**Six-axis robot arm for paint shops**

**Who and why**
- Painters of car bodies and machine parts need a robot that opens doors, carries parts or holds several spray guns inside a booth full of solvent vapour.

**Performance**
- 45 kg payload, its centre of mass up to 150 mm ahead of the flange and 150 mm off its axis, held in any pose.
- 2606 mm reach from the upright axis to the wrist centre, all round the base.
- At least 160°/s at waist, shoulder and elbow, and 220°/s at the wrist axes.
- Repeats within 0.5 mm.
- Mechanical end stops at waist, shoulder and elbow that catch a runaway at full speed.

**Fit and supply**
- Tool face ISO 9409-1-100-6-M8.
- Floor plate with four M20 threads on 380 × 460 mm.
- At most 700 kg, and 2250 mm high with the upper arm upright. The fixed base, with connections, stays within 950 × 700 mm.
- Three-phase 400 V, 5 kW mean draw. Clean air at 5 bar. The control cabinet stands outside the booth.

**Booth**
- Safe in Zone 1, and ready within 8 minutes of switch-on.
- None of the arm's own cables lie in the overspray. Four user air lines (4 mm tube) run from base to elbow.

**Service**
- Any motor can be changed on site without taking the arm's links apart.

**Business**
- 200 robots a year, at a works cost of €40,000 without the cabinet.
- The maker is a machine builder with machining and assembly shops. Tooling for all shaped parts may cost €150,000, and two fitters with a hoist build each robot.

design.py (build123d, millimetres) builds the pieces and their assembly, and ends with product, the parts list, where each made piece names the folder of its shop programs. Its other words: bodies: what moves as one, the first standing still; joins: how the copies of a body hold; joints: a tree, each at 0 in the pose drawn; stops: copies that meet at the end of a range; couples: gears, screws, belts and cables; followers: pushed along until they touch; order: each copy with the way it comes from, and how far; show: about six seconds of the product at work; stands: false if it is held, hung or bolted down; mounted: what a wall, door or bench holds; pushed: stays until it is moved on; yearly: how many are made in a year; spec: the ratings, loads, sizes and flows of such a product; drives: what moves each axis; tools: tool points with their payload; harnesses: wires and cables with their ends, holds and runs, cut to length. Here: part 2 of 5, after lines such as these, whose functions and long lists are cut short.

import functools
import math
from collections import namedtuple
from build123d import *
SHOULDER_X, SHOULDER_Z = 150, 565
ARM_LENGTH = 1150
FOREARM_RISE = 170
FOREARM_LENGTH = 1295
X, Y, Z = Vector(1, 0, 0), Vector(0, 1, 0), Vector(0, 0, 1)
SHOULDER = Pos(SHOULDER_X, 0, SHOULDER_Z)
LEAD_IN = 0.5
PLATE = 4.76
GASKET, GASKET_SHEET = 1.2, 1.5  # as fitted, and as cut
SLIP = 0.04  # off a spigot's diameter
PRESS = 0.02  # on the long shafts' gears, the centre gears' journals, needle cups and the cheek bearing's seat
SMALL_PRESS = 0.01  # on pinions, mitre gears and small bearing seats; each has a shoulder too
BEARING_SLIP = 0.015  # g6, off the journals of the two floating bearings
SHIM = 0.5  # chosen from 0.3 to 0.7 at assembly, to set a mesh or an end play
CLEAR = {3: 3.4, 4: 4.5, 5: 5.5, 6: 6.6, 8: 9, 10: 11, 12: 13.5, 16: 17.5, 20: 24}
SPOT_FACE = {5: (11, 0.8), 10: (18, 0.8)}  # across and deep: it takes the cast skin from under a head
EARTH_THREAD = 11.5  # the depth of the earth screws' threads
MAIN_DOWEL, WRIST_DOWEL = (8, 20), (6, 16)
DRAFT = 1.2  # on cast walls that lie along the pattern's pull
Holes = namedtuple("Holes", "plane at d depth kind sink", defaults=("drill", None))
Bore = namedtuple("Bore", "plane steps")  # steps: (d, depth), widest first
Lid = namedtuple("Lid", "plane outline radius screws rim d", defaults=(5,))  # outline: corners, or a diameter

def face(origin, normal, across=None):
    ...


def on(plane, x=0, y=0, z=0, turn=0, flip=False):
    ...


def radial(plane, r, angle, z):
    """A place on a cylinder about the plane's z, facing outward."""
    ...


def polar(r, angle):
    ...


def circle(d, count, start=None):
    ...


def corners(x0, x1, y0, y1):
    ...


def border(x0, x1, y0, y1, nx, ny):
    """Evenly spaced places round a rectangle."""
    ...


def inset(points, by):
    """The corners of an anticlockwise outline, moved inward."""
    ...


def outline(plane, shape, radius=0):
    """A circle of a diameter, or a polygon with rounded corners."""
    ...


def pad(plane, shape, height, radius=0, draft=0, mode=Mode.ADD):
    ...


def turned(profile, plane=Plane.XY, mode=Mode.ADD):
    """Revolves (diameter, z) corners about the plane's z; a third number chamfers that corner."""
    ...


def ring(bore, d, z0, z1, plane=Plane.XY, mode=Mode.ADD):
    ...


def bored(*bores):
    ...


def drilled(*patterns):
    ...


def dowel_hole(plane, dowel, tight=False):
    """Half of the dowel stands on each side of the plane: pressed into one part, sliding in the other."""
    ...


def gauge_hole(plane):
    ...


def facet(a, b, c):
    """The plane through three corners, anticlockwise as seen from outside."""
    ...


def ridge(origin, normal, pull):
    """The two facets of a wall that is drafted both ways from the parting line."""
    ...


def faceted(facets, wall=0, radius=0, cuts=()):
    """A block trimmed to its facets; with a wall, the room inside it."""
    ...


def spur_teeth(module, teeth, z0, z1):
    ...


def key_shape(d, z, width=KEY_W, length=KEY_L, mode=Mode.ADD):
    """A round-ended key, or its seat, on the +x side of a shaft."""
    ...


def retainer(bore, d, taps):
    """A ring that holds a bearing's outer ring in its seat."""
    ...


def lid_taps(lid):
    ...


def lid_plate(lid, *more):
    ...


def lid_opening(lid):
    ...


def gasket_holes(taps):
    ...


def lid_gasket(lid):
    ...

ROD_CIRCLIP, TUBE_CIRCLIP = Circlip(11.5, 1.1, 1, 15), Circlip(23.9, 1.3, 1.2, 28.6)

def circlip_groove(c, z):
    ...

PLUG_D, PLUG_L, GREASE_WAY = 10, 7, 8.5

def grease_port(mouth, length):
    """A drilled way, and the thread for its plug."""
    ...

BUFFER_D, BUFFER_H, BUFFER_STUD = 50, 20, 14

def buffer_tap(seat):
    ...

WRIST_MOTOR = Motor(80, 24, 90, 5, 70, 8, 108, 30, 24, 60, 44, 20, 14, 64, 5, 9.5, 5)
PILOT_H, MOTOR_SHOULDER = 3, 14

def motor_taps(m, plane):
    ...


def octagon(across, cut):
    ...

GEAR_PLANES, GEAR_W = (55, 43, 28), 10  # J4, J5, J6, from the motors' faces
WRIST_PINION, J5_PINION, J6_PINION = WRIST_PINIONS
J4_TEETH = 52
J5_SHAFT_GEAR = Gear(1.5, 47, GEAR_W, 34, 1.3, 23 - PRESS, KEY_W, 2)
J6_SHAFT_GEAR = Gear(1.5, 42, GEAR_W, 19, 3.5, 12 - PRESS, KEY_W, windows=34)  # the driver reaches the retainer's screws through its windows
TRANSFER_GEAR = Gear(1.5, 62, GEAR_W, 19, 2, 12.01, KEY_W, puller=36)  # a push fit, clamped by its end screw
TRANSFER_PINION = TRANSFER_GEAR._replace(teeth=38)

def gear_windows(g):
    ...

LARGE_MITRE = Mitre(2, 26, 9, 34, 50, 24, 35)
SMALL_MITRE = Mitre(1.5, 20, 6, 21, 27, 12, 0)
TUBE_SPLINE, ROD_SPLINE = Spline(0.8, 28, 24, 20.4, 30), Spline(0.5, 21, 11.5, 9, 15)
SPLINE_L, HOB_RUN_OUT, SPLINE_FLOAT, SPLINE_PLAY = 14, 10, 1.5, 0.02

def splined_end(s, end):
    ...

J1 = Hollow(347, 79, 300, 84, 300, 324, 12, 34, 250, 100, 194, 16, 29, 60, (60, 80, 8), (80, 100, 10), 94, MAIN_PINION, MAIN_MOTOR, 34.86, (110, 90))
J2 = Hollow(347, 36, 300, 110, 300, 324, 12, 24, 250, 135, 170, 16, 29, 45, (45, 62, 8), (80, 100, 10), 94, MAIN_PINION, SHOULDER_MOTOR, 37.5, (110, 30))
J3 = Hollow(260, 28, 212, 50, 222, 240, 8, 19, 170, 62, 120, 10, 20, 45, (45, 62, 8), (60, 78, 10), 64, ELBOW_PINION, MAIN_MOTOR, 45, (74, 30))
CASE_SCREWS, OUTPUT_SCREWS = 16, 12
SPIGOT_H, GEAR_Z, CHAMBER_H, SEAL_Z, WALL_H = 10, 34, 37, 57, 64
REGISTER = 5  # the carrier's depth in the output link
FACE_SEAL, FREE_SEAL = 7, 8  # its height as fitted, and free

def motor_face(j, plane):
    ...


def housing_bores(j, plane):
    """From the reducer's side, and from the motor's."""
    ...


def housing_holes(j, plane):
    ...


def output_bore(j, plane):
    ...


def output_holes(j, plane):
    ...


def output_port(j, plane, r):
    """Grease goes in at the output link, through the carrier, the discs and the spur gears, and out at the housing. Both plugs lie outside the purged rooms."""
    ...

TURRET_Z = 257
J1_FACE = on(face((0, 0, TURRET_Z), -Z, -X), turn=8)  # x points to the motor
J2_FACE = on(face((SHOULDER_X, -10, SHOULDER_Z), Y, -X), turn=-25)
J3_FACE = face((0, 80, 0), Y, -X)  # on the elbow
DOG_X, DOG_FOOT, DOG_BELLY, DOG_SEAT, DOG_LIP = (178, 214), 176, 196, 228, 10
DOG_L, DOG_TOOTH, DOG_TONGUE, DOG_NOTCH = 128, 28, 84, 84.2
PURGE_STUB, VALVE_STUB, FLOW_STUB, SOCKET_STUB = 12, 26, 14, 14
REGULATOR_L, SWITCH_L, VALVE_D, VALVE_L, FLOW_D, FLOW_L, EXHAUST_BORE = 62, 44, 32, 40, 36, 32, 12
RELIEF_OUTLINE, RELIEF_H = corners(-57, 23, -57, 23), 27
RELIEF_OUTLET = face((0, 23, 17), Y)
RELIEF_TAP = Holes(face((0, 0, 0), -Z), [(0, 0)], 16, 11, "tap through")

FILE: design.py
def make_relief_valve():
    """It lies on the lid; the flow switch screws into it from below. The poppet is left out"""
    with BuildPart() as valve:
        pad(Plane.XY, RELIEF_OUTLINE, RELIEF_H, 4)
        chamfer(valve.edges().group_by(Axis.Z)[-1], 1.5)
        ring(0, 14, 0, RELIEF_H - 3, mode=Mode.SUBTRACT)
        drilled(RELIEF_TAP, Holes(RELIEF_OUTLET, [(0, 0)], EXHAUST_BORE - 1, RELIEF_OUTLET.origin.Y))
    return valve.part


def make_purge_socket():
    with BuildPart() as socket:
        turned([(0, -SOCKET_STUB), (12, -SOCKET_STUB, LEAD_IN), (12, 16, LEAD_IN), (9, 16), (9, 7), (0, 7)])
        pad(Plane.XY, circle(19.6, 6), 5)
    return socket.part


# ---------------------------------------------------------------- turret and its cover
TABLE_D, TABLE_H, DECK_D = 382, 20, 338
DECK_Z = TURRET_Z + WALL_H
DISC_D, DISC_Y = 350, -38
ROOM_FRONT, ROOM_REAR, ROOM_SIDE, ROOM_ROOF = 262, -128, -300, 658
TURRET_WALL, COVER_WALL = 11, 6
MOTOR_ROOM = [
    face((0, ROOM_SIDE, 0), -Y), face((ROOM_FRONT, 0, 0), X), face((ROOM_REAR, 0, 0), -X), face((0, 0, ROOM_ROOF), Z), face((0, -14, 0), Y), face((0, 0, TURRET_Z + 10), -Z),
    facet((213, ROOM_SIDE, 0), (ROOM_FRONT, -276, 0), (ROOM_FRONT, -276, 1)),
    facet((ROOM_REAR, -283, 0), (31, ROOM_SIDE, 0), (31, ROOM_SIDE, 1)),
    facet((ROOM_REAR, 0, 613), (31, 0, ROOM_ROOF), (31, 1, ROOM_ROOF)),
    facet((ROOM_REAR, -283, 613), (31, -70, ROOM_ROOF), (ROOM_REAR, -130, 565)),
    facet((ROOM_FRONT, -276, 540), (222, -296, 420), (ROOM_FRONT, -190, 478)),
]
BELLY = [
    facet((ROOM_FRONT, -160, 470), (160, -160, 280), (164, 0, 280)),
    facet((0, ROOM_SIDE, 378), (0, -160, 280), (1, -160, 280)),
    facet((70, -160, 280), (160, -70, 280), (ROOM_FRONT, -215, 462)),
    facet((ROOM_REAR, -110, 280), (-70, -160, 280), (ROOM_REAR, -283, 385)),
    facet((ROOM_REAR, -70, 350), (ROOM_REAR + 4, -70, 280), (ROOM_REAR, -283, 440)),
]
SEAM = (0, -195, 470)  # where the cover's joint bends
LOW_SEAM = Plane(Pos(SEAM) * Rot(36, 0, 0))
HIGH_SEAM = Plane(Pos(SEAM) * Rot(56, 0, 0))
SEAM_MITRE = Plane(Pos(SEAM) * Rot(46 - 90, 0, 0))
COVER_FACETS = [MOTOR_ROOM[0], *(ridge((x, *SEAM[1:]), way, HIGH_SEAM.z_dir)[0] for x, way in ((ROOM_FRONT, X), (ROOM_REAR, -X))), *MOTOR_ROOM[3:]]
LOW_RIM = [(-146, 0), (-146, -110), (-100, -152), (252, -152), (280, -60), (280, 0)]
HIGH_RIM = [(280, 0), (280, 246), (24, 246), (-146, 126), (-146, 0)]
LOW_SCREWS = [(-138, -20), (-136, -102), (-50, -140), (50, -141), (150, -141), (243, -138), (266, -70), (271, -18)]
HIGH_SCREWS = [(271, 80), (271, 160), (270, 236), (190, 237), (110, 237), (28, 237), (-55, 179), (-137, 121), (-138, 50)]
RIM_T, COVER_RIM_T = 17, 8
COVER_TAPS = [Holes(LOW_SEAM, LOW_SCREWS, 6, 10, "tap"), Holes(HIGH_SEAM, HIGH_SCREWS, 6, 10, "tap")]
COVER_HOLES = [Holes(t.plane.offset(GASKET + COVER_RIM_T), t.at, CLEAR[6], COVER_RIM_T) for t in COVER_TAPS]
MOTOR_LID = Lid(Plane.XY.offset(574), corners(-218, -33, -66, 108), 10, border(-211.5, -39.5, -59.5, 101.5, 2, 2), 13)
LUG_X, LUG_Y = 100, 38  # the arm's stop lug
J2_RANGE = (-90, 135)
J3_RANGE = (-70, 195)
J2_GAUGE, J3_GAUGE, J4_GAUGE, J6_GAUGE = 112.5, -45, 90, 180  # where the mastering holes lie round each joint
BUFFER_SEAT = Plane(SHOULDER * Rot(0, J2_RANGE[1] + 1, 0) * face((LUG_X + BUFFER_H, 58, 222), -X).location)
ARM_HEEL = Pos(-83.5, 146, 340) * Rot(0, 4, 0)  # where the arm's back meets the rear buffer
REAR_BUFFER_SEAT = Plane(SHOULDER * Rot(0, J2_RANGE[0] - 1, 0) * ARM_HEEL * face((-BUFFER_H, 0, 0), X).location)
DOG_TAPS = Holes(face((sum(DOG_X) / 2, 0, DOG_SEAT), -Z), [(0, -28), (0, 28)], 12, 24, "tap")
DOG_LUG = 90  # the dog's lips grip a tongue on this lug, and take the blow off its screws
TURRET_EARTH = Holes(face((234, J2_FACE.origin.Y - WALL_H, 560), -Y, -Z), [(0, 0)], 6, EARTH_THREAD, "tap")
HOIST_TAPS = Holes(face((314, -51, 572), X), [(0, -48), (0, 48)], 10, 19, "tap")  # for eyebolts, or the user's hose bracket
COLLAR_TOP, COLLAR_BOSS = 676, 6
COLLAR_SEAT = face((162, -46, COLLAR_TOP + COLLAR_BOSS), Z)
TURRET_BLANKS = [Holes(face((0, 0, TURRET_Z), -Z), [polar(183, a) for a in (20, 32)], 6, 12, "tap"), Holes(COLLAR_SEAT, [(0, 0)], 6, 12, "tap")]  # seats for options, closed by screws
DISC_BOSS = 6
TURRET_CLIPS = [Holes(on(face((52, -104, DECK_Z), Z), turn=60), [(0, 0)], 6, 11, "tap"),
                Holes(on(face((200, J2_FACE.origin.Y - WALL_H, 476), -Y), turn=18), [(0, 0)], 6, 11, "tap")]
JACK_HOLES = Holes(face((SHOULDER_X, DISC_Y - DISC_BOSS, SHOULDER_Z), -Y), [polar(J2.circle / 2, a) for a in (70, 115)], 7, J2_FACE.origin.Y - DISC_Y + DISC_BOSS)  # for a drift behind the J2 reducer
J1_OUTLET = grease_port(radial(J1_FACE, 178, 90, -29), 81)
J2_OUTLET = grease_port(radial(J2_FACE, DISC_D / 2 + 3, 67.5, -19.5), 81)
TURRET_BORES = [*housing_bores(J1, J1_FACE), *housing_bores(J2, J2_FACE)]
TURRET_HOLES = [*housing_holes(J1, J1_FACE), *housing_holes(J2, J2_FACE), *COVER_TAPS, lid_taps(MOTOR_LID), DOG_TAPS, *TURRET_CLIPS, *map(buffer_tap, (BUFFER_SEAT, REAR_BUFFER_SEAT)),
                *J1_OUTLET, *J2_OUTLET, TURRET_EARTH, HOIST_TAPS, *TURRET_BLANKS, gauge_hole(face((0, TABLE_D / 2, TURRET_Z + TABLE_H / 2), Y)), gauge_hole(radial(J2_FACE, DISC_D / 2, J2_GAUGE, -13))]


def seam_slab(z0, z1, low=LOW_RIM, high=HIGH_RIM):
    """The two halves of a layer along the bent joint, mitred where they meet."""
    halves = []
    for plane, rim, keep, past in ((LOW_SEAM, low, Keep.BOTTOM, 10), (HIGH_SEAM, high, Keep.TOP, -10)):
        with BuildPart() as half:
            pad(plane.offset(z0), [(x, y or past) for x, y in rim], z1 - z0, 5)
            split(bisect_by=SEAM_MITRE, keep=keep)
        halves.append(half.part)
    return halves


def above_seam(lift):
    return [on(plane, z=lift, flip=True) for plane in (LOW_SEAM, HIGH_SEAM)]


@functools.cache
def turret_casting():
    floor, back, top = face((0, 0, DECK_Z - 3), -Z), face((0, DISC_Y - 2, 0), Y), MOTOR_LID.plane
    with BuildPart() as room:
        add(faceted(MOTOR_ROOM + BELLY, TURRET_WALL, cuts=(floor, back)))
        pad(top.offset(-20), corners(-300, -19, -81, 0), 100, mode=Mode.SUBTRACT)
        pad(top, lid_opening(MOTOR_LID), -22, 6)
        pad(Plane.XY.offset(DECK_Z - 3), corners(-207, -42, -66, 97), top.origin.Z - DECK_Z - 17, 8)
        pad(floor, corners(-60, 41, -41, 60), -81, 14)
    with BuildPart() as hump:  # round the J1 motor
        pad(top.offset(-3), [(-218, -77), (-31, -77), (-29, 0), (-31, 108), (-218, 108), (-220, 0)], TURRET_Z - top.origin.Z, 10)
        for plane in ridge((0, 0, DECK_Z - 26), -Z, Y):
            split(bisect_by=plane, keep=Keep.BOTTOM)
    with BuildPart() as turret:
        add(faceted(MOTOR_ROOM + BELLY))
        pad(face((0, DISC_Y + 2, 0), -Y), corners(28, ROOM_FRONT + 8, 500, COLLAR_TOP), 36, 8)  # collar over the J2 gears
        turned([(0, 0), (18, 0), (48, -COLLAR_BOSS), (0, -COLLAR_BOSS)], COLLAR_SEAT)  # its boss keeps the thread out of the gear room
        add(faceted(above_seam(0)), mode=Mode.SUBTRACT)
        add(seam_slab(-RIM_T, 0))
        turned([(0, 0), (TABLE_D, 0, 1), (TABLE_D, TABLE_H, 2), (DECK_D + 4, TABLE_H + 2), (DECK_D - 4, TABLE_H + 12), (DECK_D - 70, WALL_H - 3), (0, WALL_H - 3)], Plane.XY.offset(TURRET_Z))
        turned([(0, 0), (DISC_D, 0, 1), (DISC_D, DISC_Y - J2_FACE.origin.Y, 3), (0, DISC_Y - J2_FACE.origin.Y)], J2_FACE)
        pad(face((0, -13, 0), -Y), [(20, 270), (186, 270), (190, 282), (217, 293), (312, 510), (20, 510)], 23, 6)  # upright
        pad(face((0, 26, 0), -Y), [(40, 270), (170, 270), (185, 384), (40, 384)], 42, 6)  # rib under the reducer
        pad(BUFFER_SEAT, corners(-27, 27, -27, 27), -26, 8)
        pad(face((0, 82, 0), -Y), [(120, 270), (168, 270), (220, 292), (186, 328), (120, 316)], 60, 4)
        pad(face((0, DOG_LUG / 2, 0), -Y), [(DOG_X[0], DOG_SEAT), (DOG_X[1], DOG_SEAT), (DOG_X[1], 268), (196, 298), (150, 298), (150, 262), (DOG_X[0], 262)], DOG_LUG)
        for side in (1, -1):
            pad(Plane.XY.offset(DOG_SEAT), corners(*DOG_X, side * DOG_TONGUE / 2, side * DOG_LUG), DOG_LIP + 1, mode=Mode.SUBTRACT)
        add(hump.part)
        pad(top.offset(-3), corners(-300, -29, -68, 0), 100, 8, mode=Mode.SUBTRACT)
        pad(REAR_BUFFER_SEAT, corners(-46, 27, -27, 27), -26, 8)
        pad(face((REAR_BUFFER_SEAT.origin.X - 20, 0, 0), X), [(104, 305), (112, 305), (168, 436), (104, 436)], 36, 3)  # the rear buffer's rib
        pad(top, MOTOR_LID.outline, -4, MOTOR_LID.radius)
        pad(floor, corners(-50, 52, -52, 52), -92, 14)  # vault over the cable pipe
        for p in JACK_HOLES.at:
            ring(0, 22, -DISC_BOSS - 4, 0, on(JACK_HOLES.plane, *p))
        for p in HOIST_TAPS.at:
            pad(on(HOIST_TAPS.plane, *p), corners(-11, 16, -11, 11), -60, 6)
        pad(HOIST_TAPS.plane.offset(-8), corners(2, 16, -48, 48), -10)  # web between the two bosses
        add(room.part, mode=Mode.SUBTRACT)
        turned([(0, -20), (216, -20), (216, -48), (130, -50), (120, 3 - WALL_H), (0, 3 - WALL_H)], J2_FACE)
        for j, plane, height in ((J1, J1_FACE, 4), (J2, J2_FACE, 40)):
            seat, half, end = motor_face(j, plane), j.motor.screw - 1, j.motor.circle / 2 + j.motor.screw - 1.5
            pad(seat, octagon(j.motor.frame + 4, 10), 20, mode=Mode.SUBTRACT)
            ring(0, j.motor.frame - 8, -height, 0, seat)
            for angle in (45, -45):
                pad(on(seat, turn=angle), corners(-end, end, -half, half), -height, half - 0.5)
        for clip, height in zip((*TURRET_CLIPS, TURRET_EARTH), (4, 38, 24)):
            ring(0, 22, -height, 0, clip.plane)
        turned([(0, 0), (18, 0), (30, -30), (0, -30)], J1_OUTLET[0].plane)
        ring(0, 22, -20, 0, J2_OUTLET[0].plane)
    return turret.part


def make_turret():
    with BuildPart() as turret:
        add(turret_casting())
        bored(*TURRET_BORES)
        drilled(*TURRET_HOLES, JACK_HOLES)
    return turret.part


@functools.cache
def turret_cover_casting():
    with BuildPart() as cover:
        add(faceted(COVER_FACETS, 0, 8, above_seam(GASKET)))
        add(seam_slab(GASKET, GASKET + COVER_RIM_T))
        add(faceted(COVER_FACETS, COVER_WALL, 4), mode=Mode.SUBTRACT)
    return cover.part


def make_turret_cover():
    with BuildPart() as cover:
        add(turret_cover_casting())
        drilled(*COVER_HOLES)
    return cover.part


def seam_gasket(half):
    taps = COVER_TAPS[half]
    strip = taps.plane.to_local_coords(seam_slab(0, GASKET_SHEET)[half] - faceted(MOTOR_ROOM, COVER_WALL))
    with BuildPart() as gasket:
        extrude(strip.faces().sort_by(Axis.Z)[-1], amount=GASKET_SHEET, dir=-Z)
        drilled(gasket_holes(taps))
    return gasket.part


def make_lower_cover_gasket():
    return seam_gasket(0)


def make_upper_cover_gasket():
    return seam_gasket(1)


def make_motor_lid():
    return lid_plate(MOTOR_LID)


def make_motor_lid_gasket():
    return lid_gasket(MOTOR_LID)


DOG_HOLES = Holes(DOG_TAPS.plane.offset(DOG_SEAT - DOG_BELLY), DOG_TAPS.at, CLEAR[12], DOG_SEAT - DOG_BELLY, sink=(20, 13))


def make_stop_dog():
    notch, top = DOG_NOTCH / 2, DOG_SEAT + DOG_LIP
    half = [(DOG_TOOTH / 2, DOG_FOOT), (DOG_TOOTH / 2, DOG_BELLY), (DOG_L / 2, DOG_BELLY), (DOG_L / 2, top), (notch, top), (notch, DOG_SEAT)]
    with BuildPart() as dog:
        pad(face((DOG_X[0], 0, 0), X), half + [(-y, z) for y, z in half[::-1]], DOG_X[1] - DOG_X[0])
        drilled(DOG_HOLES)
    return dog.part


# ---------------------------------------------------------------- inner arm (origin on the shoulder's axis)
ARM_WALL = 10
ARM_IN, ARM_OUT = 111, 214  # its two broad sides
ARM_ROWS = [(45, 148), (288, 87), (420, 78), (940, 75), (1130, 92)]  # height, half width
ARM_ROOM_FOOT = (57, 145)
SHOULDER_HUB_D, ELBOW_HUB_D = 344, 252
ARM_J2 = Plane(SHOULDER.inverse() * J2_FACE.location)
ARM_J3 = Plane(Pos(0, 0, ARM_LENGTH) * J3_FACE.location)
SHOULDER_COVER = Lid(face((0, 222, 0), Y), 244, 0, circle(229, 10), 16)
ELBOW_HUB_COVER = Lid(face((0, 232, ARM_LENGTH), Y), 184, 0, circle(169, 8), 16)
ARM_HATCHES = [Lid(face((0, ARM_OUT + 3, z), Y), corners(-50, 50, -60, 60), 14, corners(-40, 40, -50, 50), 17) for z in (370, 700)]
ARM_CLIPS = Holes(face((20, ARM_IN + ARM_WALL + 10, 0), Y), [(0, -hatch.plane.origin.Z) for hatch in ARM_HATCHES], 6, 11, "tap")
ARM_BORES = [output_bore(J2, ARM_J2), output_bore(J3, ARM_J3)]
ARM_EARTH = Holes(face((14, ARM_CLIPS.plane.origin.Y, 400), Y, Z), [(0, 0)], 6, EARTH_THREAD, "tap")
ARM_HOIST = Holes(face((0, ARM_OUT + 2, 470), Y), [(0, 0)], 10, 19, "tap")  # for an eyebolt, near the centre of mass
ELBOW_STOP = Pos(101, 128, ARM_LENGTH - 146) * Rot(0, -34, 0)  # the wedge's face, which ends the J3 travel downward; x points out of it
ARM_NAPE = Pos(-79.5, 140, ARM_LENGTH - 160) * Rot(0, 175, 0)  # the arm's back, which ends it upward
J2_INLET, J3_INLET = output_port(J2, ARM_J2, 160), output_port(J3, ARM_J3, 125)
ARM_HOLES = [*output_holes(J2, ARM_J2), *output_holes(J3, ARM_J3), *map(lid_taps, (SHOULDER_COVER, ELBOW_HUB_COVER, *ARM_HATCHES)), ARM_CLIPS, ARM_EARTH, ARM_HOIST, *J2_INLET, *J3_INLET,
             gauge_hole(radial(ARM_J2, SHOULDER_HUB_D / 2, J2_GAUGE, 52)), gauge_hole(radial(ARM_J3, ELBOW_HUB_D / 2, J3_GAUGE, 43))]


def arm_section(z, half, wall):
    x, near, far, small, large = half - wall, ARM_IN + wall, ARM_OUT - wall, 5 - wall / 5, 10 - wall / 2
    fall = x * math.tan(math.radians(DRAFT))  # the broad sides fall away from the parting line
    side = [(x - small, near + fall), (x, near + fall + small), (x, far - fall - large), (x - large, far - fall)]
    return outline(Plane.XY.offset(z), [(0, near), *side, (0, far)] + [(-a, b) for a, b in side[::-1]])


@functools.cache
def arm_casting():
    hubs = []
    for j, plane, lid, skin, room in ((J2, ARM_J2, SHOULDER_COVER, [(SHOULDER_HUB_D, 62), (326, 66), (322, 126), (280, 218)], 276), (J3, ARM_J3, ELBOW_HUB_COVER, [(ELBOW_HUB_D, 52), (240, 70), (206, 138)], 210)):
        seal, end = j.flange + FACE_SEAL, (lid.plane.origin - plane.origin).Y
        hubs.append((j, plane, lid, skin, room, seal, end))
    with BuildPart() as arm:
        loft([arm_section(z, half, 0) for z, half in ARM_ROWS], ruled=True)
        for j, plane, lid, skin, room, seal, end in hubs:
            turned([(0, seal), (skin[0][0], seal), *skin, (lid.outline, end), (0, end)], plane)
        pad(face((0, LUG_Y, 0), -Y), corners(52, LUG_X, 140, 186), LUG_Y - ARM_IN - 4, 4)
        pad(face((0, LUG_Y + 6, 0), -Y), [(54, 180), (LUG_X, 180), (LUG_X, 262), (62, 262)], LUG_Y - ARM_IN - 2, 4)
        wedge = [(p.X, p.Z) for p in ((ELBOW_STOP * Pos(0, 0, z)).position for z in (-25, 48))]
        pad(face((0, ARM_IN - 4, 0), -Y), [(62, 930), (102, 942), *wedge, (62, wedge[1][1])], -44, 4)
        for hatch in ARM_HATCHES:
            pad(hatch.plane, hatch.outline, -6, hatch.radius)
        loft([arm_section(z, half, ARM_WALL) for z, half in [ARM_ROOM_FOOT, *ARM_ROWS[1:]]], ruled=True, mode=Mode.SUBTRACT)
        for j, plane, lid, skin, room, seal, end in hubs:
            floor, seat, mouth = j.height + j.floor, j.height - REGISTER, lid_opening(lid)
            ring(0, room + 20, seal, floor - 3, plane)
            ring(0, mouth - 8, seal, floor, plane)  # the seat of the bolt heads and the cable pipe
            turned([(0, floor), (mouth - 12, floor), (mouth - 10, floor - 3), (room, floor - 3), (skin[-1][0] - 24, end - 24), (mouth, end - 18), (mouth, end), (0, end)], plane, Mode.SUBTRACT)
            ring(0, j.d + 12, 0, seal, plane, Mode.SUBTRACT)
            turned([(0, seal), (j.body + 8, seal), (j.body + 6, j.body_l + 4), (j.carrier + 20, seat), (0, seat)], plane, Mode.SUBTRACT)
        for hatch in ARM_HATCHES:
            pad(hatch.plane, hatch.outline, -17, hatch.radius)
            pad(hatch.plane, lid_opening(hatch), -17, 6, mode=Mode.SUBTRACT)
        for p in ARM_CLIPS.at:
            ring(0, 22, -12, 0, on(ARM_CLIPS.plane, *p))
        ring(0, 22, -12, 0, ARM_EARTH.plane)
        ring(0, 26, -30, 0, ARM_HOIST.plane)
        for way, _ in (J2_INLET, J3_INLET):
            turned([(0, 0), (19, 0), (39, -10), (0, -10)], way.plane)
    return arm.part


def make_inner_arm():
    with BuildPart() as arm:
        add(arm_casting())
        bored(*ARM_BORES)
        drilled(*ARM_HOLES)
    return arm.part


def make_shoulder_cover():
    return lid_plate(SHOULDER_COVER)


def make_shoulder_gasket():
    return lid_gasket(SHOULDER_COVER)


def make_elbow_hub_cover():
    return lid_plate(ELBOW_HUB_COVER)


def make_elbow_hub_gasket():
    return lid_gasket(ELBOW_HUB_COVER)


@functools.cache
def make_arm_hatch():
    return lid_plate(ARM_HATCHES[0])


@functools.cache
def make_hatch_gasket():
    return lid_gasket(ARM_HATCHES[0])


# ---------------------------------------------------------------- elbow casing (origin on the elbow's axis)
CASING_WALL, HOOD_WALL, HOOD_RIM = 10, 5, 7
RECESS_D, RECESS_H = J3.d + 6, 40  # round the J3 reducer's flange
SIDE_OUTLINE = [(-204, 38), (-173, -66), (-135, -95), (-80, -107), (96, -82), (106, 18), (-48, 100), (-126, 95)]
SIDE_SCREWS = inset(SIDE_OUTLINE, 7)
SIDE_COVER = Lid(face((0, -226, 0), -Y), SIDE_OUTLINE, 8, SIDE_SCREWS + [(8, -87.5), (26, 52.7)], 13)
PORT_PLATE = Lid(face((118, -82, -8), X), corners(-105, 105, -52, 52), 6, border(-97, 97, -44, 44, 2, 1), 16)
AIR_PORTS = Holes(Plane.XY.offset(PLATE), [(-8 + 28 * k, 0) for k in range(4)], 10, PLATE, "tap through")
BULKHEAD_REAR, BULKHEAD_FRONT = 96, 116
CASING_TOP = [
    face((BULKHEAD_FRONT - 2, 0, 0), X), *ridge((0, 0, 275), Z, Y), face((0, 0, 30), -Z), face((0, 102, 0), Y),
    facet((0, -124, 60), (1, -124, 60), (1, -114, 230)),
    facet((0, -114, 230), (1, -114, 230), (1, -92, 274)),
    facet((0, 102, 250), (0, 86, 274), (1, 86, 274)),
    facet((0, 40, 30), (0, 102, 160), (1, 102, 160)),
]
HOOD_SEAM = Plane(Pos(-112, 0, 274) * Rot(0, 18, 0) * face((0, 0, 0), -X).location)  # y runs down the slope
HOOD_FLANGE = Lid(HOOD_SEAM, [(-96, -3), (88, -3), (104, 24), (104, 120), (64, 226), (-126, 226), (-118, 44)], 8,
                  [(-91, 4), (0, 4), (84, 4), (97, 118), (59, 219), (-30, 219), (-118, 219), (-115, 130), (-111, 46)], 14)
J4_FACE = face((188, 0, FOREARM_RISE), X)
J4_D, J4_SPIGOT, J4_CIRCLE, J4_FLANGE, J4_BODY, J4_HEIGHT = 204, 160, 184, 38, 70, 110
WRIST_CENTRES = WRIST_PINION.module * (WRIST_PINION.teeth + J4_TEETH) / 2
BULKHEAD = face((BULKHEAD_REAR, 0, FOREARM_RISE), X)
WRIST_MOTOR_FACES = [on(BULKHEAD, *polar(WRIST_CENTRES, a), flip=True) for a in (270, 40, 140)]  # J4, J5, J6
SMALL_BEARING, TUBE_BEARING, QUILL_BEARING, NEEDLE_BEARING, CHEEK_BEARING = (12, 24, 6), (25, 37, 7), (25, 42, 9), (12, 16, 10), (50, 65, 7)
SMALL_SHIM, LARGE_SHIM = (12.1, 15, SHIM), (25.1, 28, SHIM)  # they bear on the inner rings only
CHAMBER_FLOOR = 120
CHAMBER_DEPTH, J4_NECK = J4_FACE.origin.X - CHAMBER_FLOOR, J4_FACE.origin.X - BULKHEAD_FRONT
GEAR_PLATE = [(-130, 40), (52, 40), (104, 150), (104, 262), (84, 288), (0, 290), (-106, 288), (-122, 236)]
PLATE_TAPS = Holes(face((BULKHEAD_FRONT + 2, 0, 281), X), [(-32, 0), (32, 0)], 6, 12, "tap")  # for the user's hose bracket
CASING_PADS = [face((36, -125, 199), -Y), face((42, -130, 119), -Y)]  # seats for the user's valves
CASING_PORT = Holes(face((-92, -124, 170), -Y), [(0, 0)], PLUG_D, 20, "tap through")
J3_OUTLET = grease_port(radial(J3_FACE, J3.d / 2 + 3, 292.5, -26), 66)
J4_GREASE = [Holes(face((152, side * 101, FOREARM_RISE), Y * side), [(0, 0)], PLUG_D, 22, "tap through") for side in (-1, 1)]  # inlet and outlet
ELBOW_BUFFERS = [Plane(Rot(0, angle, 0) * Pos(0, 0, -ARM_LENGTH) * stop * face((BUFFER_H, 0, 0), -X).location) for stop, angle in ((ELBOW_STOP, J3_RANGE[0] - 1), (ARM_NAPE, J3_RANGE[1] + 1))]
GUSSET_SOLE, GUSSET_H = Plane.XY.offset(84), 62
POST_GUSSET = [(112, 70), (152, 70), (152, 104), (140, 104), (112, 77)]  # props the buffers' post against the gear plate
PORT_WEB_SIDE, PORT_WEB_T = face((0, 28, 0), -Y), 12
PORT_WEB = [(52, -60), (108, -60), (117, -42), (117, 44), (52, 44)]  # joins the port's frame to the J3 hub
ELBOW_EARTH = Holes(face((40, J3_FACE.origin.Y - WALL_H, -40), -Y), [(0, 0)], 6, EARTH_THREAD, "tap")
CASING_BLANK = Holes(face((68, -128, 80), -Y), [(0, 0)], 6, 12, "tap")
ELBOW_CLIP = Holes(on(face((36, -15, 28), -Y), turn=-15), [(0, 0)], 6, 11, "tap")
CASING_BORES = [*housing_bores(J3, J3_FACE),
                Bore(J4_FACE, [(J4_SPIGOT, CHAMBER_DEPTH), (SMALL_BEARING[1] - SMALL_PRESS, CHAMBER_DEPTH + SMALL_BEARING[2])]),
                *[Bore(seat, [(WRIST_MOTOR.pilot, PILOT_H + 1)]) for seat in WRIST_MOTOR_FACES]]
PINION_WAYS = [Holes(seat.offset(-PILOT_H - 1), [(0, 0)], d, CHAMBER_FLOOR - BULKHEAD_REAR - PILOT_H - 1) for seat, d in zip(WRIST_MOTOR_FACES, (36, 44, 50))]
RACE_RELIEF = Holes(J4_FACE.offset(-CHAMBER_DEPTH - SMALL_BEARING[2]), [(0, 0)], 20, 3.5)
ROD_RETAINER_TAPS = Holes(J4_FACE.offset(-CHAMBER_DEPTH), gear_windows(J6_SHAFT_GEAR).at, 3, 7.5, "tap")
J4_TAPS = Holes(J4_FACE, circle(J4_CIRCLE, CASE_SCREWS), 8, 18, "tap")
CASING_HOLES = [*housing_holes(J3, J3_FACE), J4_TAPS, RACE_RELIEF, ROD_RETAINER_TAPS, PLATE_TAPS, *PINION_WAYS, *[motor_taps(WRIST_MOTOR, seat) for seat in WRIST_MOTOR_FACES], *map(lid_taps, (SIDE_COVER, PORT_PLATE, HOOD_FLANGE)),
                *[Holes(seat, [(-44, 0), (36, 0)], 8, 11, "tap") for seat in CASING_PADS], CASING_PORT, *J3_OUTLET, *J4_GREASE, ELBOW_CLIP, ELBOW_EARTH, CASING_BLANK, *map(buffer_tap, ELBOW_BUFFERS),
                gauge_hole(radial(J3_FACE, J3.d / 2, J3_GAUGE, -11)), gauge_hole(radial(J4_FACE, J4_D / 2, J4_GAUGE, -13))]

@functools.cache
def casing_casting():
    side, gear_wall = SIDE_COVER.plane, J3_FACE.origin.Y - WALL_H + 3
    swell = -side.origin.Y * math.tan(math.radians(DRAFT))  # of the motor room at the parting line
    with BuildPart() as room:
        add(faceted(CASING_TOP, CASING_WALL, 4, [BULKHEAD.offset(3), HOOD_SEAM.offset(-16)]))
        ring(0, RECESS_D + 2 * CASING_WALL, -CASING_WALL, RECESS_H, J3_FACE, Mode.SUBTRACT)  # the wall follows the recess
    with BuildPart() as casing:
        pad(face((BULKHEAD_FRONT + 3, 0, 0), X), GEAR_PLATE, -35, 10)
        for plane in ridge((BULKHEAD_FRONT + 2, 0, 0), X, Y):
            split(bisect_by=plane, keep=Keep.BOTTOM)
        loft([outline(face((BULKHEAD_FRONT - x, 0, 0), X), inset(GEAR_PLATE, by), 10) for x, by in ((32, 0), (58, 17))])  # its blend into the roof
        add(faceted(CASING_TOP, 0, 5, [HOOD_SEAM.offset(-3)]))
        loft([outline(face((0, y, 0), -Y), inset(SIDE_OUTLINE, -by), SIDE_COVER.radius + by) for y, by in ((side.origin.Y, 0), (0, swell), (gear_wall + 14, 0))], ruled=True)
        pad(HOOD_SEAM, HOOD_FLANGE.outline, -16, HOOD_FLANGE.radius)
        pad(PORT_PLATE.plane, PORT_PLATE.outline, -66, PORT_PLATE.radius)
        pad(PORT_WEB_SIDE, PORT_WEB, PORT_WEB_T)
        turned([(0, 0), (J3.d, 0, 1), (J3.d, -22), (J3.d - 6, -24), (J3.d - 10, -53), (J3.d - 60, -58), (0, -58)], J3_FACE)
        turned([(0, 0), (J4_D, 0, 1), (J4_D, -26), (J4_D - 16, -32), (J4_D - 16, 12 - J4_NECK), (J4_D + 5, -J4_NECK - 2), (0, -J4_NECK - 2)], J4_FACE)
        pad(face((0, -40, 0), -Y), corners(100, 134, 110, 144), 68, 12, 2)  # bulge beside the neck
        pad(face((72, -123, 167), -Y), corners(-22, 22, -10, 10), -10, 3, -5)  # seat of the axis plate
        pad(CASING_PORT.plane.offset(-1), corners(-4, 4, -78, 0), -8, 2, -10)  # rib under the port
        ring(0, 22, -20, 0, J3_OUTLET[0].plane)
        for port in J4_GREASE:
            ring(0, 26, -14, 0, port.plane)
        for seat in ELBOW_BUFFERS:
            pad(seat, corners(-23, 23, -22, 22), -26, 6)
        pad(face((0, 77, 0), -Y), [(108, 30), (182, 78), (182, 100), (150, 130), (108, 130)], 20, 4)  # the buffers' rib
        pad(face((0, 148, 0), -Y), [(146, 66), (184, 76), (180, 116), (150, 146), (140, 108)], 86, 4)  # and their post
        pad(GUSSET_SOLE, POST_GUSSET, GUSSET_H)
        loft([outline(face((0, y, 0), -Y), inset(SIDE_OUTLINE, SIDE_COVER.rim - by), 6) for y, by in ((side.origin.Y, 0), (0, swell), (gear_wall, swell - 1))], ruled=True, mode=Mode.SUBTRACT)
        add(room.part, mode=Mode.SUBTRACT)
        pad(face((0, gear_wall, 0), -Y), corners(-60, 86, -10, 60), 135, 8, mode=Mode.SUBTRACT)
        pad(HOOD_SEAM, lid_opening(HOOD_FLANGE), -18, 6, mode=Mode.SUBTRACT)
        pad(PORT_PLATE.plane, lid_opening(PORT_PLATE), -50, 6, mode=Mode.SUBTRACT)
        for seat in CASING_PADS:
            pad(seat, corners(-56, 50, -14, 14), -19, 4, -DRAFT)
        ring(0, 30, -CASING_PORT.depth, 0, CASING_PORT.plane)
        ring(0, 16, -19, 0, CASING_BLANK.plane)
        turned([(0, 0), (J3.d - 2, 0), (J3.d - 2, -22), (J3.d - 7, -24), (J3.d - 8, -28), (150, -34), (146, 3 - WALL_H), (0, 3 - WALL_H)], J3_FACE)
        ring(0, RECESS_D, 0, RECESS_H, J3_FACE, Mode.SUBTRACT)
        pad(motor_face(J3, J3_FACE), octagon(J3.motor.frame - 8, 6), -24)
        ring(0, 22, -56, 0, ELBOW_CLIP.plane)
        ring(0, 22, -24, 0, ELBOW_EARTH.plane)
        for seat in WRIST_MOTOR_FACES:
            pad(seat, octagon(WRIST_MOTOR.frame - 6, 4), -4)
            pad(seat, WRIST_MOTOR.frame - 2, -4)
    return casing.part


def make_elbow_casing():
    with BuildPart() as casing:
        add(casing_casting())
        bored(*CASING_BORES)
        drilled(*CASING_HOLES)
    return casing.part


DIFFUSER_MOUTH = face((11, 0, 9), X)


def make_purge_diffuser():
    with BuildPart() as diffuser:
        turned([(0, -10), (PLUG_D, -10, LEAD_IN), (PLUG_D, 0), (16, 0), (16, 20, 1), (0, 20)])
        ring(0, 11, -8, 0, DIFFUSER_MOUTH)
        ring(0, 6, -11, 0, DIFFUSER_MOUTH, Mode.SUBTRACT)
        ring(0, 8, 5, 20, mode=Mode.SUBTRACT)
    return diffuser.part


HOOD_H = 52
HOOD_HOLES = Holes(Plane.XY.offset(HOOD_RIM), HOOD_FLANGE.screws, CLEAR[5], HOOD_RIM, sink=SPOT_FACE[5])


@functools.cache
def hood_casting():
    with BuildPart() as hood:
        pad(Plane.XY, inset(HOOD_FLANGE.outline, 12), HOOD_H, 20, 12)
        fillet(hood.edges().group_by(Axis.Z)[-1], 6)
        pad(Plane.XY, HOOD_FLANGE.outline, HOOD_RIM, HOOD_FLANGE.radius, 2)
        pad(Plane.XY, inset(HOOD_FLANGE.outline, 12 + HOOD_WALL), HOOD_H - HOOD_WALL, 15, 12, Mode.SUBTRACT)
        fillet(hood.edges().filter_by_position(Axis.Z, HOOD_H - HOOD_WALL - 0.01, HOOD_H - HOOD_WALL + 0.01), 3)
    return hood.part


def make_elbow_hood():
    with BuildPart() as hood:
        add(hood_casting())
        drilled(HOOD_HOLES)
    return hood.part


def make_hood_gasket():
    return lid_gasket(HOOD_FLANGE)


SIDE_CROWN = 12
SIDE_HOLES = Holes(Plane.XY.offset(HOOD_RIM), SIDE_COVER.screws, CLEAR[5], HOOD_RIM, sink=SPOT_FACE[5])


@functools.cache
def side_cover_casting():
    with BuildPart() as cover:
        pad(Plane.XY, SIDE_OUTLINE, HOOD_RIM, SIDE_COVER.radius, 2)
        pad(Plane.XY.offset(HOOD_RIM), inset(SIDE_OUTLINE, 13), SIDE_CROWN - HOOD_RIM, 10, 25)
        pad(Plane.XY, inset(SIDE_OUTLINE, 19), SIDE_CROWN - 6, 10, 30, Mode.SUBTRACT)
    return cover.part


def make_elbow_side_cover():
    with BuildPart() as cover:
        add(side_cover_casting())
        drilled(SIDE_HOLES)
    return cover.part


def make_side_gasket():
    return lid_gasket(SIDE_COVER)


def make_port_plate():
    return lid_plate(PORT_PLATE, AIR_PORTS)


def make_port_gasket():
    return lid_gasket(PORT_PLATE)


# ---------------------------------------------------------------- J4 reducer, forearm tube and the shafts in it
NECK_X = -140  # the joint of tube and neck, from the wrist's centre
TUBE_L = FOREARM_LENGTH + NECK_X - J4_FACE.origin.X - J4_HEIGHT
TUBE_ROOT, TUBE_END, TUBE_FLANGE, TUBE_BORE, TUBE_REGISTER = 152, 123, 18, 88.9, 94
TUBE_WAIST = [(122, TUBE_FLANGE), (122, 260), (105, TUBE_L - 68), (98, TUBE_L - 48), (98, TUBE_L - TUBE_FLANGE)]
J4_CASE_HOLES = Holes(Plane.XY.offset(J4_FLANGE), J4_TAPS.at, CLEAR[8], J4_FLANGE, sink=(14, 9))
TUBE_HOLES = [Holes(Plane.XY.offset(TUBE_FLANGE), circle(137, 16), CLEAR[8], TUBE_FLANGE), Holes(face((0, 0, TUBE_L - TUBE_FLANGE), -Z), circle(111, 12), CLEAR[6], TUBE_FLANGE)]
TUBE_FLATS = [Plane(Rot(0, 0, a) * Pos(49.1, 0, TUBE_WAIST[3][1]) * Rot(0, -3, 0) * face((0, 0, 0), X, Z).location) for a in range(0, 360, 90)]
CLAMP_SEATS = [Holes(face((0, y, z), Y, Z), [(0, 0)], 8, y - 43, "tap through") for y, z in ((60, 224), (55, 576))]  # for the user's hose clamps
CLAMP_SEAT_D = 16
J4_GEAR_Z = GEAR_PLANES[0] + BULKHEAD_REAR - J4_FACE.origin.X
SHAFT_D, ROD_D = TUBE_BEARING[0], SMALL_BEARING[0]
# The long shafts are located at the elbow alone: the tube between its shim and its circlip across the J4 reducer, the rod between two circlips across its gear and its retained ball bearing
QUILL_END, STUB_END = 164, 190  # where the wrist's two input shafts end, behind its centre
ROD_TAIL = 2.5  # behind the bearing
ROD_START, SHAFT_START = CHAMBER_FLOOR - SMALL_BEARING[2] - ROD_TAIL, BULKHEAD_REAR + GEAR_PLANES[1] - J5_SHAFT_GEAR.nose
ROD_L, SHAFT_L = FOREARM_LENGTH - STUB_END - SPLINE_FLOAT - ROD_START, FOREARM_LENGTH - QUILL_END - SPLINE_FLOAT - SHAFT_START
SHAFT_BORE, SHAFT_MOUTH = 15.4, (17, 55)
SHAFT_NOSE = (J5_SHAFT_GEAR.bore + PRESS, J5_SHAFT_GEAR.nose + GEAR_W + J5_SHAFT_GEAR.hub_l)
ROD_SEAL, CARRIER_SEAL = (12, 16, 3), (25, 40, 7)
NEEDLE_SEAT = ROD_SEAL[2] + NEEDLE_BEARING[2]
CARRIER_BEARING_Z = 97
ROD_GROOVE, SHAFT_GROOVE = BULKHEAD_REAR + GEAR_PLANES[2] + GEAR_W - ROD_START, J4_FACE.origin.X + CARRIER_BEARING_Z + TUBE_BEARING[2] - SHAFT_START
ROD_GROOVES = (ROD_TAIL - ROD_CIRCLIP.width, ROD_GROOVE)
ROD_KEY, SHAFT_KEY = 16, 6.5
J4_DOWEL, NECK_DOWEL = on(Plane.XY, 68.5, 0, J4_HEIGHT), on(Plane.XY, 55, 0, TUBE_L)
TUBE_PINS = [dowel_hole(on(J4_DOWEL, z=-J4_HEIGHT, flip=True), WRIST_DOWEL), dowel_hole(NECK_DOWEL, WRIST_DOWEL), gauge_hole(radial(Plane.XY, TUBE_ROOT / 2, J4_GAUGE, TUBE_FLANGE / 2))]
# A sealed bearing halves the rod's span, so that it runs at half its whirling speed. It is shut in between the J5 tube and the extension that is pressed into it
STEADY_BEARING, STEADY_Z, STEADY_RELIEF = (12, 21, 5), 480, 19
SOCKET_D, SPIGOT_D, SPIGOT_L = STEADY_BEARING[1] - SMALL_PRESS, STEADY_BEARING[1] + PRESS, 40
EXTENSION_START = STEADY_Z + STEADY_BEARING[2]
SHAFT_JOINT = EXTENSION_START + SPIGOT_L
EXTENSION_D, ROD_WAIST = SHAFT_D - 0.2, (ROD_D - 0.1, SHAFT_START - ROD_START + EXTENSION_START + 3)  # the bearings pass freely over both
SHAFT_RELIEF = J4_FACE.origin.X + J4_HEIGHT + REGISTER + 4 - SHAFT_START  # past the carrier's seal the tube is as slim as its extension
STEADY_SEAT = (ROD_D - BEARING_SLIP, SHAFT_START - ROD_START + STEADY_Z - 10)  # a sliding fit: the steady bearing floats on the rod, and goes on without force


def make_j4_reducer_case():
    with BuildPart() as case:
        turned([(134, -SPIGOT_H), (J4_SPIGOT - SLIP, -SPIGOT_H, 1), (J4_SPIGOT - SLIP, 0), (J4_D, 0, 1), (J4_D, J4_FLANGE, 2), (168, J4_FLANGE), (158, J4_BODY, 1), (134, J4_BODY),
                (134, J4_BODY - 10), (148, J4_BODY - 10), (148, 0), (134, 0)])
        drilled(J4_CASE_HOLES)
    return case.part


J4_OUTPUT_TAPS = Holes(Plane.XY.offset(J4_HEIGHT), TUBE_HOLES[0].at, 8, 16, "tap through")


def make_j4_reducer_carrier():
    end, seat = J4_HEIGHT + REGISTER, TUBE_BEARING[1] - SMALL_PRESS
    with BuildPart() as carrier:
        turned([(40.1, -SPIGOT_H), (133.9, -SPIGOT_H), (133.9, SLIP), (147.9, SLIP), (147.9, J4_BODY - 10 - SLIP), (133.9, J4_BODY - 10 - SLIP), (133.9, J4_BODY + 1), (TUBE_ROOT, J4_BODY + 1, 1),
                (TUBE_ROOT, J4_HEIGHT, LEAD_IN), (TUBE_REGISTER - 2 * SLIP, J4_HEIGHT), (TUBE_REGISTER - 2 * SLIP, end, 1), (34, end), (34, 42), (40.1, 42)])
        bored(Bore(Plane.XY.offset(end), [CARRIER_SEAL[1:], (seat, end - CARRIER_BEARING_Z)]))
        drilled(J4_OUTPUT_TAPS, dowel_hole(J4_DOWEL, WRIST_DOWEL, True))
    return carrier.part


def make_j4_input_gear():
    with BuildPart() as gear:
        spur_teeth(WRIST_PINION.module, J4_TEETH, J4_GEAR_Z, J4_GEAR_Z + GEAR_W)
        turned([(0, J4_GEAR_Z), (46, J4_GEAR_Z), (46, -SPIGOT_H - 0.1), (40, -SPIGOT_H - 0.1), (40, 40, 1), (0, 40)])
        ring(0, SHAFT_D + 6, J4_GEAR_Z, 40, mode=Mode.SUBTRACT)
        ring(0, TUBE_BEARING[1] - SMALL_PRESS, J4_GEAR_Z, J4_GEAR_Z + TUBE_BEARING[2], mode=Mode.SUBTRACT)
    return gear.part


def make_forearm_tube():
    waist, deep = TUBE_L - TUBE_FLANGE, REGISTER + 1
    with BuildPart() as tube:
        turned([(TUBE_BORE, deep), (TUBE_REGISTER, deep), (TUBE_REGISTER, 0, LEAD_IN), (TUBE_ROOT, 0, LEAD_IN), (TUBE_ROOT, TUBE_FLANGE, 1), *TUBE_WAIST,
                (TUBE_END, waist, 1), (TUBE_END, TUBE_L, LEAD_IN), (TUBE_REGISTER, TUBE_L, LEAD_IN), (TUBE_REGISTER, TUBE_L - deep), (TUBE_BORE, TUBE_L - deep)])
        for flat in TUBE_FLATS:
            pad(flat, corners(-100, 0, -25, 25), 6, mode=Mode.SUBTRACT)
        for seat in CLAMP_SEATS:
            pad(seat.plane, CLAMP_SEAT_D, 3, mode=Mode.SUBTRACT)
        drilled(*TUBE_HOLES, *CLAMP_SEATS, *TUBE_PINS)
    return tube.part


@functools.cache
def make_needle_bearing():
    bore, d, width = NEEDLE_BEARING
    with BuildPart() as cup:
        ring(bore + SLIP, d, 0, width)
    return cup.part


def make_rod_seal():
    rod, d, width = ROD_SEAL
    with BuildPart() as seal:
        turned([(rod - 0.4, 0), (d + 0.1, 0), (d + 0.1, width, 0.2), (rod + 1.5, width), (rod - 0.4, 0.6)])  # free size
    return seal.part


def make_j5_drive_tube():
    nose, shoulder = SHAFT_NOSE
    with BuildPart() as shaft:
        turned([(0, 0), (nose, 0, 0.3), (nose, shoulder), (SHAFT_D, shoulder), (SHAFT_D, SHAFT_RELIEF), (EXTENSION_D, SHAFT_RELIEF), (EXTENSION_D, SHAFT_JOINT, 0.3),
                (SOCKET_D, SHAFT_JOINT, 0.3), (SOCKET_D, STEADY_Z), (STEADY_RELIEF, STEADY_Z), (STEADY_RELIEF, STEADY_Z - 1), (0, STEADY_Z - 1)])
        circlip_groove(TUBE_CIRCLIP, SHAFT_GROOVE)
        ring(0, SHAFT_BORE, 0, SHAFT_JOINT, mode=Mode.SUBTRACT)
        ring(0, NEEDLE_BEARING[1] - PRESS, 0, NEEDLE_SEAT, mode=Mode.SUBTRACT)
        key_shape(nose, SHAFT_KEY, mode=Mode.SUBTRACT)
    return shaft.part


def make_j5_tube_extension():
    with BuildPart() as shaft:
        turned([(SHAFT_BORE, EXTENSION_START + 1), (STEADY_RELIEF, EXTENSION_START + 1), (STEADY_RELIEF, EXTENSION_START), (SPIGOT_D, EXTENSION_START, 0.3), (SPIGOT_D, SHAFT_JOINT + 1),
                (EXTENSION_D, SHAFT_JOINT + 1), (EXTENSION_D, SHAFT_L), (SHAFT_BORE, SHAFT_L)])
        splined_end(TUBE_SPLINE, SHAFT_L)
        ring(0, SHAFT_MOUTH[0], SHAFT_L - SHAFT_MOUTH[1], SHAFT_L, mode=Mode.SUBTRACT)
    return shaft.part


def splined_rod(d, start, end, key, grooves, *waists):
    with BuildPart() as rod:
        turned([(0, start), (d, start, 0.3), (d, end), (0, end)])
        for waist, z in waists:
            ring(waist, d + 1, z, end, mode=Mode.SUBTRACT)
        splined_end(ROD_SPLINE, end)
        for groove in grooves:
            circlip_groove(ROD_CIRCLIP, groove)
        key_shape(ROD_D, key, mode=Mode.SUBTRACT)
    return rod.part


def make_j6_drive_rod():
    return splined_rod(ROD_D, 0, ROD_L, ROD_KEY, ROD_GROOVES, STEADY_SEAT, ROD_WAIST)


def make_rod_retainer():
    return retainer(21, 42, ROD_RETAINER_TAPS)


# ---------------------------------------------------------------- wrist (origin at its centre)
J5_LIMIT = 125
DRUM_D, DRUM_NEAR, DRUM_FAR, STEM_HALF = 100, -40, 38, 27
DRUM = [(DRUM_D, DRUM_NEAR), (DRUM_D, 26), (82, DRUM_FAR)]
DRUM_PLAY, GEAR_ROOM = 5, 58
CAP_X, CAP_T = 33, 7
TUBE_SEAL = (25, 47, 7)
# The J5 quill runs in two bearings in the neck. The J6 stub shaft runs inside it, in a ball bearing in the large mitre gear and a needle bearing with a seal behind it
MITRE_TOE, MITRE_KEY, MITRE_BEARING = 12.5, 21, SMALL_MITRE.back + SHIM
QUILL_START, QUILL_KEY, QUILL_BORE, QUILL_MOUTH = MITRE_BEARING + SMALL_BEARING[2], 43, 13, (20.5, 2.5)
QUILL_D, STUB_D = SHAFT_D + SMALL_PRESS, ROD_D + SMALL_PRESS  # k6 and m5, for their bearings
QUILL_COLLAR = (30, LARGE_MITRE.back + 2)
QUILL_BEARINGS = (QUILL_COLLAR[1] + SHIM, 112)
QUILL_GROOVE = QUILL_BEARINGS[1] + QUILL_BEARING[2] + 0.3
TRANSFER_X = TRANSFER_GEAR.module * (TRANSFER_GEAR.teeth + TRANSFER_PINION.teeth) / 2
CARTRIDGE_D, CARTRIDGE_NOSE, CARTRIDGE_END = CHEEK_BEARING[0] - BEARING_SLIP, 34, 54  # a sliding fit in the cheek bearing, which floats against the J5 reducer's bearings
CHEEK_NEAR, CHEEK_FAR, CHEEK_D = -68, 72, 172
NOSE_X, NOSE_D = 114, 142
J5_FACE, J6_FACE = face((0, CHEEK_NEAR, 0), -Y), face((NOSE_X, 0, 0), X)
J5_SPIGOT, J5_FLANGE, J5_NOSE, J5_END = 128, 12, 134, 32
J6_SPIGOT, J6_FLANGE, J6_END = 104, 8, 43
CARTRIDGE_SCREWS, CARTRIDGE_TAP = circle(42, 4), 8.5
J5_CARRIER_SCREWS = [polar(40, a + b) for a in (90, 270) for b in (-35, 0, 35)]
NECK_FACE = face((NECK_X, 0, 0), -X)
NECK_BORES = [Bore(face((DRUM_D / 2, 0, 0), X), [(GEAR_ROOM + 4, DRUM_D / 2 - CAP_X), (GEAR_ROOM, 80), (QUILL_BEARING[1] - SMALL_PRESS, DRUM_D / 2 + QUILL_BEARINGS[0] + QUILL_BEARING[2])]),
              Bore(NECK_FACE.offset(REGISTER), [(64, 14), (TUBE_SEAL[1], 14 + TUBE_SEAL[2]), (QUILL_BEARING[1] - SMALL_PRESS, REGISTER - NECK_X - QUILL_BEARINGS[1]), (36, 85)]),
              Bore(face((0, DRUM_NEAR, 0), -Y), [(GEAR_ROOM, -DRUM_NEAR - 6)]),
              Bore(face((0, DRUM_FAR, 0), Y), [(CARTRIDGE_NOSE, 18)])]
NECK_HOLES = [Holes(NECK_FACE, TUBE_HOLES[1].at, 6, 9, "tap"), Holes(NECK_BORES[2].plane, J5_CARRIER_SCREWS, 8, 14, "tap"), Holes(NECK_BORES[3].plane, CARTRIDGE_SCREWS, 3, CARTRIDGE_TAP, "tap")]
NECK_PILOTS = Holes(NECK_FACE, [p for p in TUBE_HOLES[1].at if abs(p[1]) > 50], 5, 13)  # these four come out on the flats
NECK_GREASE = Holes(face((-92, DRUM_FAR + 1, 0), Y), [(0, 0)], PLUG_D, 10, "tap")  # the outlet of the J5 gears
J5_DOWEL = on(Plane.XY, -40, 0, CHEEK_NEAR - DRUM_NEAR, flip=True)  # on the reducer
NECK_JIG_HOLES = [Holes(NECK_GREASE.plane, [(0, 0)], 8.5, 23), NECK_GREASE, dowel_hole(on(NECK_FACE, NECK_DOWEL.origin.X), WRIST_DOWEL, True),
                  dowel_hole(on(NECK_BORES[2].plane, J5_DOWEL.origin.X), WRIST_DOWEL), gauge_hole(face((-92, -20, STEM_HALF), Z))]
NECK_RELIEF = -131  # the J6 reducer's flange clears this face until the housing's flats meet the stem, 2 degrees past the range


@functools.cache
def neck_casting():
    rise = math.tan(math.radians(180 - J5_LIMIT))
    flank = [(NECK_X - REGISTER, 70), (NECK_RELIEF, 70), (NECK_RELIEF, STEM_HALF - (NECK_RELIEF + 111) * rise), (-111, STEM_HALF), (0, STEM_HALF)]
    with BuildPart() as neck:
        turned([(0, 0), (TUBE_END, 0), (TUBE_END, -14), (114, -27), (76, -38), (76, NECK_X), (0, NECK_X)], NECK_FACE)
        pad(face((0, 70, 0), -Y), flank + [(x, -z) for x, z in flank[::-1]], 140, mode=Mode.INTERSECT)  # flats that clear the wrist housing
        turned([(0, DRUM_NEAR), *DRUM, (0, DRUM_FAR)], face((0, 0, 0), Y))
        ring(0, 18, -6, 0, NECK_GREASE.plane)
    return neck.part


def make_wrist_neck():
    with BuildPart() as neck:
        add(neck_casting())
        turned([(0, 0), (TUBE_REGISTER - 2 * SLIP, 0), (TUBE_REGISTER - 2 * SLIP, REGISTER, LEAD_IN), (0, REGISTER)], NECK_FACE)
        bored(*NECK_BORES)
        drilled(NECK_PILOTS, *NECK_HOLES, *NECK_JIG_HOLES)
    return neck.part


def make_j5_quill():
    (collar, back), seat = QUILL_COLLAR, LARGE_MITRE.bore
    with BuildPart() as quill:
        turned([(0, QUILL_START), (seat, QUILL_START, 0.3), (seat, LARGE_MITRE.back), (collar, LARGE_MITRE.back), (collar, back), (QUILL_D, back), (QUILL_D, QUILL_END), (0, QUILL_END)])
        splined_end(TUBE_SPLINE, QUILL_END)
        circlip_groove(TUBE_CIRCLIP, QUILL_GROOVE)
        ring(0, QUILL_BORE, QUILL_START, QUILL_END, mode=Mode.SUBTRACT)
        ring(0, QUILL_MOUTH[0], QUILL_START, QUILL_START + QUILL_MOUTH[1], mode=Mode.SUBTRACT)
        ring(0, NEEDLE_BEARING[1] - PRESS, QUILL_END - NEEDLE_SEAT, QUILL_END, mode=Mode.SUBTRACT)
        key_shape(seat, QUILL_KEY, mode=Mode.SUBTRACT)
    return quill.part


def make_j6_stub_shaft():
    return splined_rod(STUB_D, MITRE_TOE, STUB_END, MITRE_KEY, [QUILL_START])


def make_end_cap():
    with BuildPart() as cap:
        turned([(0, CAP_T), (GEAR_ROOM + 4, CAP_T), (GEAR_ROOM + 4, 0, LEAD_IN), (GEAR_ROOM - 1, 0), (GEAR_ROOM - 1, CAP_T - 2), (0, CAP_T - 2)])
    return cap.part


TRANSFER_OUTLINE = [(-62, -26), (-26, -62), (26, -62), (92, -43), (111, -28), (112, 0), (111, 28), (92, 43), (26, 62), (-26, 62), (-62, 26), (-63, 0)]
TRANSFER_COVER = Lid(face((0, CHEEK_FAR, 0), Y), TRANSFER_OUTLINE, 10, [(x, s * y) for x, y in ((-54, 23), (-23, 54), (40, 50), (102, 27)) for s in (1, -1)], 12, 4)
TRANSFER_POCKETS = [(0, 100), (TRANSFER_X, 64)]
CHEEK_SEAT = 28  # the cheek bearing's shoulder, under the cover's face
CHEEK_TAPS = Holes(TRANSFER_COVER.plane.offset(CHEEK_BEARING[2] - CHEEK_SEAT), circle(76, 4), 3, 7.5, "tap")
